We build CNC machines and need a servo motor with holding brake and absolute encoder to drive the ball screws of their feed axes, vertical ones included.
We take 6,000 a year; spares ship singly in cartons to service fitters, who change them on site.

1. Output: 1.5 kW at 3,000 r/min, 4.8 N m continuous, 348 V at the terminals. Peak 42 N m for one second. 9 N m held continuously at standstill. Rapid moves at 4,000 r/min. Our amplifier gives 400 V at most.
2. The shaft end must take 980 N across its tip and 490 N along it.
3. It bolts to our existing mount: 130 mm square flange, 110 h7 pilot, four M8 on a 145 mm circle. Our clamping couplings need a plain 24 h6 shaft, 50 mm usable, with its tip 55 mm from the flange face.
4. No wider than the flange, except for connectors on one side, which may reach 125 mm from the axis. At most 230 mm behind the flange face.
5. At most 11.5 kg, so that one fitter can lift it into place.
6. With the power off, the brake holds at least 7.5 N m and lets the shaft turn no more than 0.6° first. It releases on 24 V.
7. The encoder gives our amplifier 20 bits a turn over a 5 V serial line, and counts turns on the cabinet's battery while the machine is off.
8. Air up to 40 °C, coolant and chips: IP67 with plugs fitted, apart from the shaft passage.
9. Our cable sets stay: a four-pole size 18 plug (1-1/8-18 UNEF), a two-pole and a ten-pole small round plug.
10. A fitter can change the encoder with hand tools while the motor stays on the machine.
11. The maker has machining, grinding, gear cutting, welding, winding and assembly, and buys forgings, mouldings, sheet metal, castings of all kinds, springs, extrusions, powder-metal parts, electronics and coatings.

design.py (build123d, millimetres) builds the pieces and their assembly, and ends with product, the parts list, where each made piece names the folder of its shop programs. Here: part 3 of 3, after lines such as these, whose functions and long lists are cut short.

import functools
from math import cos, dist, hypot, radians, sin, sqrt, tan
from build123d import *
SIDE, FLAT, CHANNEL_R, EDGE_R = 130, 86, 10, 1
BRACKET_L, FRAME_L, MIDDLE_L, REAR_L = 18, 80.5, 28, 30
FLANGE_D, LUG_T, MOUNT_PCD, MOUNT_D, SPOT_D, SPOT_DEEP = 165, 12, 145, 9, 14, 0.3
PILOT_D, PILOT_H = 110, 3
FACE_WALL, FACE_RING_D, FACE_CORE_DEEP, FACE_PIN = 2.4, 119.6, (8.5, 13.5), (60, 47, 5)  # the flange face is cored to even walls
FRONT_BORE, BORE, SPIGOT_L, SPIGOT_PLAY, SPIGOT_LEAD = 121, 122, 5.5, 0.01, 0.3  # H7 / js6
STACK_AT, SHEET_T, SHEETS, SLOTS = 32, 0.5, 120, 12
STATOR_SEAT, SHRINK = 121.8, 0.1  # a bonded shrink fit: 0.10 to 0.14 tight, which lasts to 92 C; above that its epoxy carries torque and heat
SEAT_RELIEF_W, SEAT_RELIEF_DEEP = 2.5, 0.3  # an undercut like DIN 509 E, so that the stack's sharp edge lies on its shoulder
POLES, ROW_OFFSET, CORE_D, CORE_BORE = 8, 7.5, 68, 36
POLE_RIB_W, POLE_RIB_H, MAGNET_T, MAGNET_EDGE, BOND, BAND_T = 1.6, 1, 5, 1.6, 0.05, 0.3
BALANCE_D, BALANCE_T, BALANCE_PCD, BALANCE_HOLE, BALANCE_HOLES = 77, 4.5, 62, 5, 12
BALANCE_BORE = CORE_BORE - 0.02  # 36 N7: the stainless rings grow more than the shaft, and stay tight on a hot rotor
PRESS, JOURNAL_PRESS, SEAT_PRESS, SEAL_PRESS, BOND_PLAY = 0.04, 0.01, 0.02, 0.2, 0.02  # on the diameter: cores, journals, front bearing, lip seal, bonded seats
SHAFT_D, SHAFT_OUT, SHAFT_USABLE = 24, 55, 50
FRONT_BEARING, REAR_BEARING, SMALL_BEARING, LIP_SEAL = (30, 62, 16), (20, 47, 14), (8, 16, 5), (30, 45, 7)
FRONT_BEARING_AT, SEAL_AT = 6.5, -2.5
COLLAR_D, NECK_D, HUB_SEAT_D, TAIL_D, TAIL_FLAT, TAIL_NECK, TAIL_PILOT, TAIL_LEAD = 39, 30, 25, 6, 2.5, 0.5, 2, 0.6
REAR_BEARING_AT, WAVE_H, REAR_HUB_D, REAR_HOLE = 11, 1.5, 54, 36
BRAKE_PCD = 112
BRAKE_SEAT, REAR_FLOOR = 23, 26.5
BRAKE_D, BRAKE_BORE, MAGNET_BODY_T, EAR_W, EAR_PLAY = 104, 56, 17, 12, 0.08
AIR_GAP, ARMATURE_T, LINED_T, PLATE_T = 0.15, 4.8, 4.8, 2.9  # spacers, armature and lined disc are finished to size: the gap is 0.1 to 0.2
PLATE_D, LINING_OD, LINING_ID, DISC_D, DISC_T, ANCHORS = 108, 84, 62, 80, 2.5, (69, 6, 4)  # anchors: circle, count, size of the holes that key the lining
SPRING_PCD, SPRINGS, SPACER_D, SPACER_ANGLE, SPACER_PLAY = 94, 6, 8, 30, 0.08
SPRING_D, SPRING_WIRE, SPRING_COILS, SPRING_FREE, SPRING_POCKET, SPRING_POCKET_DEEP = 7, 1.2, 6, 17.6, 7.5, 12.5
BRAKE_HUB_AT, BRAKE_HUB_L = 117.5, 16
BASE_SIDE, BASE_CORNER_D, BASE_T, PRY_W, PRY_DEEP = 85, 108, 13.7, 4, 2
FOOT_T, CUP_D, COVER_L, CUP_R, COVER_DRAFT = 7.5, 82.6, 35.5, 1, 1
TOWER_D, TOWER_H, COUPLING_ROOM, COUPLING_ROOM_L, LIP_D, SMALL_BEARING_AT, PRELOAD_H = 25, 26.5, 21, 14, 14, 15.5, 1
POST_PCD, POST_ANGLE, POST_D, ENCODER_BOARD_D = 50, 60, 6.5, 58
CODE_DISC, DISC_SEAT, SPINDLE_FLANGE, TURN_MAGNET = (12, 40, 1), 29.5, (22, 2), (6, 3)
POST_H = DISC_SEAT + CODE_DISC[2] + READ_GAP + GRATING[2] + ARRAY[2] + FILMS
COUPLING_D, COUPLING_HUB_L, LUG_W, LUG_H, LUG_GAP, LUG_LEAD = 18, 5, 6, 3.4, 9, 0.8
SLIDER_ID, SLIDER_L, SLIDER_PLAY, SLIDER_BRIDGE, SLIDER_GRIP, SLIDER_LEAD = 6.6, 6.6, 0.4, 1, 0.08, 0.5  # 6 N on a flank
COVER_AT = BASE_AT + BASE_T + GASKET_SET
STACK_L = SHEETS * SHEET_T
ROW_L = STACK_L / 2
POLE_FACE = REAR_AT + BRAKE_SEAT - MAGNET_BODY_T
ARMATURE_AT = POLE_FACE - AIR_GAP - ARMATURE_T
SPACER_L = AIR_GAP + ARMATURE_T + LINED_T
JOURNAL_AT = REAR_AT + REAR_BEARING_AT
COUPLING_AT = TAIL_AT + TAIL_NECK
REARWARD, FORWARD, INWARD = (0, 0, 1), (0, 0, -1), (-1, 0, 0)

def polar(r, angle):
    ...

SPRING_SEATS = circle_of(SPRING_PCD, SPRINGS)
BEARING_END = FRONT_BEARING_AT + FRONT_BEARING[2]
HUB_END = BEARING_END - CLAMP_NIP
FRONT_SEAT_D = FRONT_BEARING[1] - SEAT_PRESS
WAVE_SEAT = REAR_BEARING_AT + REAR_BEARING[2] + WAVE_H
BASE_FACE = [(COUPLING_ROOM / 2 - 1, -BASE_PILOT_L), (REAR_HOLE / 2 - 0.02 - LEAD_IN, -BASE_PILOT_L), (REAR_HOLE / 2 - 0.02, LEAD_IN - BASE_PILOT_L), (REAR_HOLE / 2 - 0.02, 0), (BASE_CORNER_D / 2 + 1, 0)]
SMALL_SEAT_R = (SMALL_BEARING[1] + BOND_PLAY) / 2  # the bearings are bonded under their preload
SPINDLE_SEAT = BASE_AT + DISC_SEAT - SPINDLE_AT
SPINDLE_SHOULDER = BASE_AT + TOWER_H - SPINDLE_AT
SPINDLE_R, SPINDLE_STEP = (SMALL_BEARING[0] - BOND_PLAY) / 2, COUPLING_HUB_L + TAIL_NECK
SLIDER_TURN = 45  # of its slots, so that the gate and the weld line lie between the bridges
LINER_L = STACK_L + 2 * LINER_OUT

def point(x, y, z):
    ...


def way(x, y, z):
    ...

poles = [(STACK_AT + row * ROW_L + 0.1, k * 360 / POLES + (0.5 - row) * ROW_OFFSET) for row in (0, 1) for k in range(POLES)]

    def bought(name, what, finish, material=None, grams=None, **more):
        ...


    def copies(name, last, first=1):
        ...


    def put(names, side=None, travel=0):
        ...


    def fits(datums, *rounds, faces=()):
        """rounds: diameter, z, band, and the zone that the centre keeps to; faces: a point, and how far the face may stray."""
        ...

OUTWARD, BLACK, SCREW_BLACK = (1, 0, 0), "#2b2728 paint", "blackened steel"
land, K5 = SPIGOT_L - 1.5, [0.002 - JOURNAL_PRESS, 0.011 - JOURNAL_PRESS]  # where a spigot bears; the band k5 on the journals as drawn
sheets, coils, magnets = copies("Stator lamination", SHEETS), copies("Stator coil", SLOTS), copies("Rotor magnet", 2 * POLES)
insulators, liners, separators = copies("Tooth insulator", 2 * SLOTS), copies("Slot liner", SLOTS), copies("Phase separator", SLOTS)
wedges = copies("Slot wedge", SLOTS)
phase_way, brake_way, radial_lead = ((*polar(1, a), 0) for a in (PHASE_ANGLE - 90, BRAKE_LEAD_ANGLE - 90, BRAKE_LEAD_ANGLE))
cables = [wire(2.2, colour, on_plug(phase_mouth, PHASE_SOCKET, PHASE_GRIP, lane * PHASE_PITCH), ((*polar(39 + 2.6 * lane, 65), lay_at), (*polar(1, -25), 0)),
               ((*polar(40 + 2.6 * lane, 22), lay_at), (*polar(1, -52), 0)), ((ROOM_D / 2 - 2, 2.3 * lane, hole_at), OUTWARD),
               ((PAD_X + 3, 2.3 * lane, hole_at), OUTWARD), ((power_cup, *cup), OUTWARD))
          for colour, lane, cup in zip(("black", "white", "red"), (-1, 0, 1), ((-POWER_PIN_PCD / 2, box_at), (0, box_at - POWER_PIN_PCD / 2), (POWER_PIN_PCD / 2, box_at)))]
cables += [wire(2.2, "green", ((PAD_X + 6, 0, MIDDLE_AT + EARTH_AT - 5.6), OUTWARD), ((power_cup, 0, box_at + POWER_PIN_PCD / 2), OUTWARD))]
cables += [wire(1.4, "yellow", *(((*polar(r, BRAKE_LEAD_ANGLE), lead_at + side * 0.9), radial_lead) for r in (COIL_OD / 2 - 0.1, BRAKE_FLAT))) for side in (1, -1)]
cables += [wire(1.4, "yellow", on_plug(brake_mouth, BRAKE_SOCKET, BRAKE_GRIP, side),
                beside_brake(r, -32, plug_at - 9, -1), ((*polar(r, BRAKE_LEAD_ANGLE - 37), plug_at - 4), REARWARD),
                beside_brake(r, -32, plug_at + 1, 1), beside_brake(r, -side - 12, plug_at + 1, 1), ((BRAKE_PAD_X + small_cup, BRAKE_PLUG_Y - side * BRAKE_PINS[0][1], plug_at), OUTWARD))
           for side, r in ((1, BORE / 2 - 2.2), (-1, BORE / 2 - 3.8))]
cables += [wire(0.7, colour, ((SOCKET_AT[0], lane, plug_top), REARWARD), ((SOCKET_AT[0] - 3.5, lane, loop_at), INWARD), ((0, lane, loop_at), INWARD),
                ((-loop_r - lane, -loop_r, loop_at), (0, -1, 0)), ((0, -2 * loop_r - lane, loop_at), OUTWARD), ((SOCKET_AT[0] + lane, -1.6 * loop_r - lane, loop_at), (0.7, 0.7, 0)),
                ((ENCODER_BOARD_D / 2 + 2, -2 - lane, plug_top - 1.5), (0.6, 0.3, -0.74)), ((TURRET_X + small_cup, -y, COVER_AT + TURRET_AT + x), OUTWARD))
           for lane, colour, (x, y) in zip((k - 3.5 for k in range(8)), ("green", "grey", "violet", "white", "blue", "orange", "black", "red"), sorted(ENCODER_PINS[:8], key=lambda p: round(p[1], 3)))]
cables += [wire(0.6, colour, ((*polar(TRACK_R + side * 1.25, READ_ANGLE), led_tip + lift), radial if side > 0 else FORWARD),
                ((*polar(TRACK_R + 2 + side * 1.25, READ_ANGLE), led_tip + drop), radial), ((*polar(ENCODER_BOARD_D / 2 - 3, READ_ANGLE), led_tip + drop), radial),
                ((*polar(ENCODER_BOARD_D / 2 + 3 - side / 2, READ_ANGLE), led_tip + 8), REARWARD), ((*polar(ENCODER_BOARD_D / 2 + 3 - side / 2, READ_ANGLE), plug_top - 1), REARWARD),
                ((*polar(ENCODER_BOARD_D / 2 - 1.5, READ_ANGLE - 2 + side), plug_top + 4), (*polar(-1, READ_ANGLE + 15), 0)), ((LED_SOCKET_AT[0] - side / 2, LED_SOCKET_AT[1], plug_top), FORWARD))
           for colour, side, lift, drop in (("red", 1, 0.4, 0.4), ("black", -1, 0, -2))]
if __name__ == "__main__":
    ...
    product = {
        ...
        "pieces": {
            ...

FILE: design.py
            **bought("Phase socket", "keyed wire-to-board socket, right angle, 3 pins at 5.7 mm, 600 V 26 A", "black plastic", "PPS-GF40", 3),
            **bought("Phase plug", "keyed crimp plug with friction lock, 3 pins at 5.7 mm, 600 V 26 A", "black plastic", "PPS-GF40", 3),
            **bought("Brake socket", "keyed solder socket, 2 pins at 2 mm, 100 V 3 A", "#efe9d8 plastic", "PBT-GF30", 0.3),
            **bought("Brake plug", "keyed crimp plug with friction lock, 2 pins at 2 mm, 100 V 3 A", "white plastic", "PBT-GF30", 0.3),
            **bought("Power connector", "sealed receptacle CE05-2A18-10PD, 4 pins 500 V 23 A", "#3a3c36 paint", "aluminium", 32),
            **bought("Brake connector", "receptacle CM10-R2P, 2 pins 200 V 10 A", "nickel", "zinc", 12),
            **bought("Encoder connector", "receptacle CM10-R10P, 10 pins 200 V 3 A", "nickel", "zinc", 12),
            **bought("Power gasket", "flange gasket for a size 18 receptacle", "black rubber", "rubber NBR", 0.7),
            **bought("Connector gasket", "flange gasket for a CM10 receptacle", "black rubber", "rubber NBR", 0.4),
            **bought("Lead bush", "silicone rubber bush, a plain grommet for a 10 mm hole", "#b5482e plastic", "silicone", 0.2),
            **bought("Brake lead sleeve", "silicone rubber sleeving 3.8 x 5, as a grommet", "#b5482e plastic", "silicone", 0.1),
            **bought("Earth terminal", "crimp ring terminal 1.25-4, bent", "tin", "copper", 0.7),
            **bought("Label", "self-adhesive polyester label 26 x 22", "white plastic", "PET", 0.1),
            **bought("Lock washer", "spring lock washer DIN 7980 M5", "zinc steel", "spring steel", 0.5),
            **bought("Sealing washer", "bonded seal M5, 5.7 x 9 x 1, steel with an NBR lip", SCREW_BLACK, "mild steel S235", 0.25),
            **bought("Earth washer", "serrated lock washer DIN 6798 A M4", "zinc steel", "spring steel", 0.14),
            **bought("Box washer", "ISO7089 M4", "zinc steel"),
            **bought("Cover washer", "captive spring and plain washer M3, 6 x 1.3", "nickel", "spring steel", 0.2),
            **bought("Front screw", "ISO4762 M5x20, thread lock", SCREW_BLACK),
            **bought("Brake screw", "ISO4762 M5x16, thread lock", SCREW_BLACK),
            **bought("Middle screw", "ISO4762 M5x40", SCREW_BLACK),
            **bought("Tie screw", "ISO4762 M5x70", SCREW_BLACK),
            **bought("Base screw", "ISO4762 M4x10, thread lock", SCREW_BLACK),
            **bought("Box screw", "ISO4762 M4x12, thread lock", SCREW_BLACK),
            **bought("Plate screw", "ISO7380 M4x20, thread lock", "zinc steel"),
            **bought("Bearing plate screw", "ISO7380 M3x8, thread lock", "zinc steel"),
            **bought("Earth screw", "ISO7045 M4x8", "nickel"),
            **bought("Cover screw", "ISO7045 M3x16", "nickel"),
            **bought("Board screw", "ISO7045 M2.5x6, thread lock", "nickel"),
            **bought("Power connector screw", "ISO7045 M3x10, thread lock", "nickel"),
            **bought("Brake connector screw", "ISO7045 M3x8, thread lock", "nickel"),
            **bought("Encoder connector screw", "TAPPING 2.9x9.5", "nickel"),
        },
        "bodies": {
            "housing": ["Frame-1"],
            "rotor": ["Shaft-1", "Rotor key-1", *copies("Rotor core", 2), *magnets, "Rotor band-1", *copies("Balance ring", 2), "Front bearing inner ring-1", "Shaft circlip-1",
                      "Rear bearing inner ring-1", "Hub key-1", "Brake hub-1", "Hub circlip-1", "Brake disc-1", "Brake lining-1", *copies("Coupling hub", 2), "Coupling slider-1",
                      "Encoder spindle-1", *copies("Encoder bearing inner ring", 2), "Encoder bearing spacer-1", "Code disc-1", "Turn magnet-1"],
            "armature": ["Brake armature-1"],
        },
        "joins": [
            *([a, b, "weld"] for a, b in zip(sheets, sheets[1:])),  # laser seams along the grooves
            *([sheet, "Frame-1", join] for sheet in sheets[round(SEAT_RELIEF_W / SHEET_T):] for join in ("press", "glue")),  # shrunk in on heat-conducting epoxy, which the hot frame cures
            ["Stator pin-1", "Frame-1", "glue"],  # it clocks the stack; the epoxy fills its play and seals its hole
            *([name, sheets[SHEETS // 2], "glue"] for name in liners),  # the impregnating varnish bonds each liner to all sheets
            *([name, liner, "glue"] for name, liner in zip(wedges, liners)),  # the same varnish
            *([name, coils[(k + 1) % SLOTS], "glue"] for k, name in enumerate(separators)),  # the same varnish
            *([name, insulators[k + end], "tie"] for k, name in enumerate(coils) for end in (0, SLOTS)),  # wound over them
            *([name, "Wiring ring-1", "solder"] for name in (*coils, "Phase socket-1")),
            *([name, "Shaft-1", "press"] for name in (*copies("Rotor core", 2), *copies("Balance ring", 2), "Front bearing inner ring-1", "Rear bearing inner ring-1")),
            ["Brake hub-1", "Shaft-1", "glue"],  # a slip fit, which leaves the sintered hub unstressed; the key drives it, and retaining compound fills the key's play
            ["Coupling hub-1", "Shaft-1", "glue"],  # retaining compound; the flat drives it
            *([name, f"Rotor core-{1 + k // POLES}", "glue"] for k, name in enumerate(magnets)),
            *(["Rotor band-1", name, "glue"] for name in magnets),
            ["Front bearing outer ring-1", "Front bracket-1", "press"],
            ["Oil seal-1", "Front bracket-1", "press"],
            ["Shaft circlip-1", "Shaft-1", "snap"],  # both are sprung into their grooves with pliers
            ["Hub circlip-1", "Shaft-1", "snap"],
            ["Brake lining-1", "Brake disc-1", "overmould"],
            *([name, "Brake magnet body-1", "glue"] for name in ("Brake coil-1", "Brake lead sleeve-1", "Brake socket-1")),  # potted
            ["Lead bush-1", "Middle housing-1", "glue"],  # silicone sealant
            *([name, "Encoder spindle-1", "glue"] for name in ("Coupling hub-2", *copies("Encoder bearing inner ring", 2))),  # retaining compound
            *([name, "Encoder base-1", "glue"] for name in copies("Encoder bearing outer ring", 2)),  # retaining compound
            ["Code disc-1", "Encoder spindle-1", "glue"],  # set by ultraviolet light once the disc runs true
            *([name, "Encoder base-1", "press"] for name in copies("Board dowel", 2)),
            ["Turn magnet-1", "Encoder spindle-1", "glue"],
            ["Encoder LED-1", "Encoder base-1", "glue"],
            *([name, "Encoder board-1", "solder"] for name in ("Photodiode array-1", "Signal socket-1", "LED socket-1")),
            ["Grating-1", "Photodiode array-1", "glue"],
            *([f"{name} plug-1", f"{name} socket-1", "press"] for name in ("Phase", "Brake", "Signal", "LED")),  # they hold by their friction locks
            ["Label-1", "Encoder cover-1", "glue"],
        ],
        "joints": [
            {"name": "output", "type": "hinge", "on": "housing", "moves": "rotor", "at": point(0, 0, FRONT_BEARING_AT + FRONT_BEARING[2] / 2), "axis": way(*FORWARD), "after": {"brake release": AIR_GAP}},
            # the brake coil draws the armature back; it is switched, and is no axis of the controller
            {"name": "brake release", "type": "slide", "on": "housing", "moves": "armature", "at": point(0, 0, ARMATURE_AT), "axis": way(*REARWARD), "range": [0, AIR_GAP]},
        ],
        "stops": [{"joint": "brake release", "at": 0, "between": ["Brake armature-1", "Brake lining-1"]},
                  {"joint": "brake release", "at": AIR_GAP, "between": ["Brake armature-1", "Brake magnet body-1"]}],
        "springs": [{"copy": name, "from": ["housing", point(x, y, POLE_FACE + SPRING_POCKET_DEEP)], "to": ["armature", point(x, y, POLE_FACE - AIR_GAP)]}
                    for name, (x, y) in zip(copies("Brake spring", SPRINGS), SPRING_SEATS)],
        # 1.93 N m an ampere cold, 1.82 warm: 4.8 N m at 3000 r/min, 9 N m at stall
        "drives": [{"joint": "output", "by": ["Stator coil-1", "Rotor magnet-1"], "rated": 4.8, "peak": 42, "speed": 24000, "brake": True}],
        "cables": cables,
        "order": [
            {"group": "plugged ring", "steps": [put("Wiring ring-1"), put("Phase socket-1", REARWARD, 8)]},
            # the needle winds through the slots' mouths; the finished stator is impregnated with varnish under vacuum
            {"group": "stator", "steps": [
                put(sheets[0]), *(put(sheet, REARWARD, 5) for sheet in sheets[1:]),
                put(liners, REARWARD, LINER_L), put(insulators[:SLOTS], FORWARD, 10), put(insulators[SLOTS:], REARWARD, 10),
                {"put": coils, "in_place": "wound"}, put(wedges, REARWARD, STACK_L + 20), put(separators, REARWARD, STACK_L + 25), put("@plugged ring", REARWARD, 10)]},
            # the frame is heated to 150 C, which opens its seat by 0.37
            {"group": "wound frame", "steps": [put("Frame-1"), put("@stator", REARWARD, 90), put("Stator pin-1", OUTWARD, 10)]},
            # the rotor is magnetised and balanced once it is bound
            {"group": "rotor", "steps": [
                put("Shaft-1"), put("Balance ring-1", REARWARD, 135), put("Rotor key-1", OUTWARD, 15), put("Rotor core-1", REARWARD, 130), put("Rotor core-2", REARWARD, 100),
                put("Balance ring-2", REARWARD, 70), *(put(name, (*polar(1, a), 0), 10) for name, (_, a) in zip(magnets, poles)), {"put": ["Rotor band-1"], "in_place": "wound"},
                put("Hub key-1", OUTWARD, 15)]},
            {"group": "lined disc", "steps": [put("Brake disc-1"), put("Brake lining-1", REARWARD, 10)]},
            # a splined mandrel holds the disc on the axis while the plate is screwed down
            {"group": "brake", "steps": [
                put("Brake magnet body-1"), put("Brake coil-1", FORWARD, 20), put("Brake lead sleeve-1", radial_lead, 15), put("Brake socket-1", radial_lead, 8),
                put(copies("Brake spring", SPRINGS), FORWARD, 20), put("Brake armature-1", FORWARD, 10),
                put(copies("Brake spacer", 3), FORWARD, 15), put("@lined disc", FORWARD, 15), put("Brake plate-1", FORWARD, 10), put(copies("Plate screw", 3), FORWARD, 25),
                put("Brake plug-1", brake_way, 8)]},
            # the brake is plugged in, screwed fast and tried in the open housing; grease keeps the wave washer in the bearing's seat
            {"group": "rear end", "steps": [
                put("Rear housing-1"), put("Connector gasket-1", OUTWARD, 5), put("Brake connector-1", OUTWARD, 12), put(copies("Brake connector screw", 4), OUTWARD, 25),
                put("Wave washer-1", FORWARD, 30), put("@brake", FORWARD, 35), put(copies("Sealing washer", 4), REARWARD, 5), put(copies("Brake screw", 4), REARWARD, 25)]},
            # the grating is aligned on the array's diodes, and the array on the board's dowel holes, by camera
            {"group": "reading board", "steps": [
                put("Encoder board-1"), put(["Signal socket-1", "LED socket-1"], REARWARD, 5), put("Photodiode array-1", FORWARD, 5), put("Grating-1", FORWARD, 5)]},
            # the code disc is centred under a camera with the spindle turning in its own bearings; the error that is left is measured and stored in the controller
            {"group": "encoder", "steps": [
                put("Encoder base-1"), put(["Encoder LED-1", *copies("Board dowel", 2)], REARWARD, 20), put(["Encoder bearing inner ring-1", "Encoder bearing outer ring-1"], REARWARD, 20),
                put(["Encoder bearing spacer-1", "Encoder wave washer-1"], REARWARD, 15), put(["Encoder bearing inner ring-2", "Encoder bearing outer ring-2"], REARWARD, 15),
                put("Encoder spindle-1", REARWARD, 30), put("Coupling hub-2", FORWARD, 20), put("Turn magnet-1", REARWARD, 10), put("Code disc-1", REARWARD, 10),
                put("@reading board", REARWARD, 10), put(copies("Board screw", 3), REARWARD, 10), put("LED plug-1", REARWARD, 8), put("Encoder O-ring-1", FORWARD, 8)]},
            {"group": "cover", "steps": [
                put("Encoder cover-1"), put("Label-1", (0, -1, 0), 10), put("Connector gasket-2", OUTWARD, 10), put("Encoder connector-1", OUTWARD, 15),
                put(copies("Encoder connector screw", 4), OUTWARD, 20)]},
            # the phase leads are threaded through the bush, and get their plug, while the housing is open at both ends
            {"group": "wired middle housing", "steps": [
                put("Middle housing-1"), put("Lead bush-1", OUTWARD, 12), put("Earth terminal-1", OUTWARD, 5), put("Earth washer-1", OUTWARD, 8), put("Earth screw-1", OUTWARD, 12),
                put("Box gasket-1", OUTWARD, 10), put(copies("Box washer", 2), OUTWARD, 10), put("Connector box-1", OUTWARD, 10), put(copies("Box screw", 2), OUTWARD, 40),
                put("Power gasket-1", OUTWARD, 5), put("Power connector-1", OUTWARD, 15), put(copies("Power connector screw", 4), OUTWARD, 30),
                put("Housing O-ring-1", FORWARD, 10), put("Housing O-ring-2", REARWARD, 10)]},
            put("Front bracket-1"), put(["Front bearing inner ring-1", "Front bearing outer ring-1"], REARWARD, 25),
            put("Bearing plate-1", REARWARD, 10), put(copies("Bearing plate screw", 4), REARWARD, 15), put("Front O-ring-1", REARWARD, 10),
            put("@rotor", REARWARD, 90), put("Shaft circlip-1", FORWARD, 65), put("Oil seal-1", FORWARD, 65),
            put("@wound frame", REARWARD, 145), put(copies("Front screw", 4), FORWARD, 25),
            put("Phase plug-1", phase_way, 12), put("@wired middle housing", REARWARD, 70), put(copies("Lock washer", 2), REARWARD, 10), put(copies("Middle screw", 2), REARWARD, 45),
            put("Brake hub-1", REARWARD, 45), put("Hub circlip-1", REARWARD, 30), put(["Rear bearing inner ring-1", "Rear bearing outer ring-1"], REARWARD, 25), put("Coupling hub-1", REARWARD, 10),
            # 24 V on its connector releases the brake, and the shaft is turned slowly until the spline slips in
            put("@rear end", REARWARD, 45), put(copies("Lock washer", 6, 3), REARWARD, 5), put(copies("Tie screw", 4), REARWARD, 75),
            # the shaft is turned to the angle that the encoder reads; the lead-ins take up 8 degrees and 1.3 mm; the encoder's zero is then set to the poles
            put("Coupling slider-1", REARWARD, 12), put("@encoder", REARWARD, 20), put(copies("Base screw", 4), REARWARD, 45), put("Signal plug-1", REARWARD, 8),
            put("Cover gasket-1", REARWARD, 30), put("@cover", REARWARD, 35), put(copies("Cover washer", 4), REARWARD, 30), put(copies("Cover screw", 4), REARWARD, 45),
        ],
        "show": [{"move": {"brake release": AIR_GAP}, "seconds": 0.5}, {"move": {"output": 1080}, "seconds": 2.5}, {"move": {"output": 990}, "seconds": 0.7},
                 {"move": {"output": 0}, "seconds": 2}, {"move": {"brake release": 0}, "seconds": 0.5}],
        # From the front bearing, the lengths add up to 0.3 at the wave washer, which has 0.8 to spare, and to 0.65 at the coupling, which has 0.8
        "tolerances": {
            "Front bracket": fits([[0, FACE_RING_D / 2 - 2, 0], [PILOT_D / 2, 0, -1]], (PILOT_D, -1, "h7"), (FRONT_SEAT_D, FRONT_BEARING_AT + 5, "JS6", 0.025),
                                  (FRONT_BORE - SPIGOT_PLAY, BRACKET_L + land, "js6", 0.03),
                                  faces=[(0, SIDE / 2 - 2, BRACKET_L, 0.03), (0, FRONT_SEAT_D / 2 - 2, FRONT_BEARING_AT, 0.03), (0, FRONT_SEAT_D / 2 + 2, HUB_END, 0.03)]),
            "Frame": fits([[SIDE / 2 - 2, 0, 0], [FRONT_BORE / 2, 0, land]], (FRONT_BORE, land, "H7"), (STATOR_SEAT, FRAME_L / 2, [-0.04, 0], 0.03), (BORE, FRAME_L - land, "H7", 0.04),
                          faces=[(0, SIDE / 2 - 2, FRAME_L, 0.05)]),
            "Middle housing": fits([[0, SIDE / 2 - 2, 0], [(BORE - SPIGOT_PLAY) / 2, 0, -land]], (BORE - SPIGOT_PLAY, -land, "js6"), (BORE - SPIGOT_PLAY, MIDDLE_L + land, "js6", 0.03),
                                   faces=[(0, BORE / 2 + 0.4, MIDDLE_L, 0.05)]),
            "Rear housing": fits([[0, SIDE / 2 - 2, 0], [BORE / 2, 0, land]], (BORE, land, "H7"), (REAR_BEARING[1], REAR_BEARING_AT + 5, "H7", 0.025), (REAR_HOLE, REAR_L - 1, "H7", 0.025),
                                 faces=[(0, BASE_SIDE / 2, REAR_L, 0.05), (0, REAR_HOLE / 2 + 2, WAVE_SEAT, 0.05), (0, BRAKE_PCD / 2 - 4, BRAKE_SEAT, 0.05)]),
            "Shaft": fits([[COLLAR_D / 2 - 2, 0, BEARING_END], [(FRONT_BEARING[0] + JOURNAL_PRESS) / 2, 0, BEARING_END - 5]], (SHAFT_D, -SHAFT_OUT / 2, "h6", 0.02),
                          (FRONT_BEARING[0] + JOURNAL_PRESS, BEARING_END - 5, K5), (REAR_BEARING[0] + JOURNAL_PRESS, JOURNAL_AT + 5, K5, 0.015),
                          (CORE_BORE + PRESS, STACK_AT - 1, "js6"), (HUB_SEAT_D - BOND_PLAY, BRAKE_HUB_AT + 1, "js6"),
                          faces=[(0, REAR_BEARING[0] / 2 + 1, JOURNAL_AT, 0.05), (TAIL_FLAT + 0.2, 0, COUPLING_AT, 0.1)]),
            "Rotor core": fits([[0, CORE_D / 2 - 5, 0], [0, CORE_BORE / 2, ROW_L / 2]], (CORE_BORE, ROW_L / 2, "JS7")),
            "Balance ring": fits([[0, BALANCE_BORE / 2 + 4, 0], [0, BALANCE_BORE / 2, BALANCE_T / 2]], (BALANCE_BORE, BALANCE_T / 2, "JS7")),
            "Brake hub": fits([[0, HUB_SEAT_D / 2 + 4, 0], [0, HUB_SEAT_D / 2, BRAKE_HUB_L / 2]], (HUB_SEAT_D, BRAKE_HUB_L / 2, "H7")),
            "Brake spacer": fits([[0, SPACER_D / 2 - 1, 0], [SPACER_D / 2, 0, SPACER_L / 2]], (SPACER_D, SPACER_L / 2, "h7"), faces=[(0, SPACER_D / 2 - 1, SPACER_L, 0.015)]),
            "Brake armature": fits([[0, LINING_ID / 2, 0], [BRAKE_BORE / 2, 0, ARMATURE_T / 2]], faces=[(0, LINING_ID / 2, ARMATURE_T, 0.015)]),
            "Brake lining": fits([[0, DISC_D / 2, 0], [LINING_OD / 2, 0, LINED_T / 2]], faces=[(0, DISC_D / 2, LINED_T, 0.02)]),
            "Encoder base": fits([[0, BASE_SIDE / 2 - 1, 0], [BASE_FACE[2][0], 0, -1]], (2 * BASE_FACE[2][0], -1, "h7"), (2 * SMALL_SEAT_R, TOWER_H - 3, "JS7", 0.03),
                                 faces=[(0, LIP_D / 2 + 0.5, SMALL_BEARING_AT, 0.03), (*polar(POST_PCD / 2 + 2, POST_ANGLE), POST_H, 0.03)]),
            "Encoder spindle": fits([[0, SPINDLE_R + 0.5, SPINDLE_SHOULDER], [SPINDLE_R, 0, SPINDLE_SHOULDER - 3]], (2 * SPINDLE_R, SPINDLE_SHOULDER - 3, "js6"),
                                    faces=[(0, SPINDLE_FLANGE[0] / 2 - 2, SPINDLE_SEAT, 0.02), (TAIL_FLAT + 0.2, 0, COUPLING_HUB_L, 0.05)]),
            "Coupling hub": fits([[0, COUPLING_D / 2 - 2, 0], [0, TAIL_D / 2 + BOND, 1]], faces=[(COUPLING_D / 2 - 2, side * LUG_W / 2, COUPLING_HUB_L + 2, 0.015) for side in (1, -1)]),
            "Coupling slider": fits([[COUPLING_D / 3, 0, 0], [0, COUPLING_D / 2, 1]],
                                    faces=[(*(Rot(0, 0, SLIDER_TURN) * Pos(COUPLING_D / 3, side * (LUG_W - SLIDER_GRIP) / 2, 2)).position, 0.02) for side in (1, -1)]),
        },
        "stands": False,
        "mounted": ["Front bracket-1"],
        "part_of": "feed axis of a CNC machine",
        "spec": {
            "grams": 10300,
            "size": [SHAFT_OUT + COVER_AT + COVER_L, None, SIDE], "volts": 348, "watts": 1500, "rpm": 3000,
            "ip": 67,  # with its plugs fitted, and apart from the shaft's passage
            "mates": [["Front bracket-1", f"PCD {MOUNT_PCD}"]],
            "loads": [{"on": "Shaft-1", "newtons": 980, "way": [0, 0, -1], "at": point(0, 0, -SHAFT_OUT)}, {"on": "Shaft-1", "newtons": 490, "way": way(*REARWARD), "at": point(0, 0, -SHAFT_OUT)},
                      {"joint": "output", "newton_metres": 42}],
        },
    }
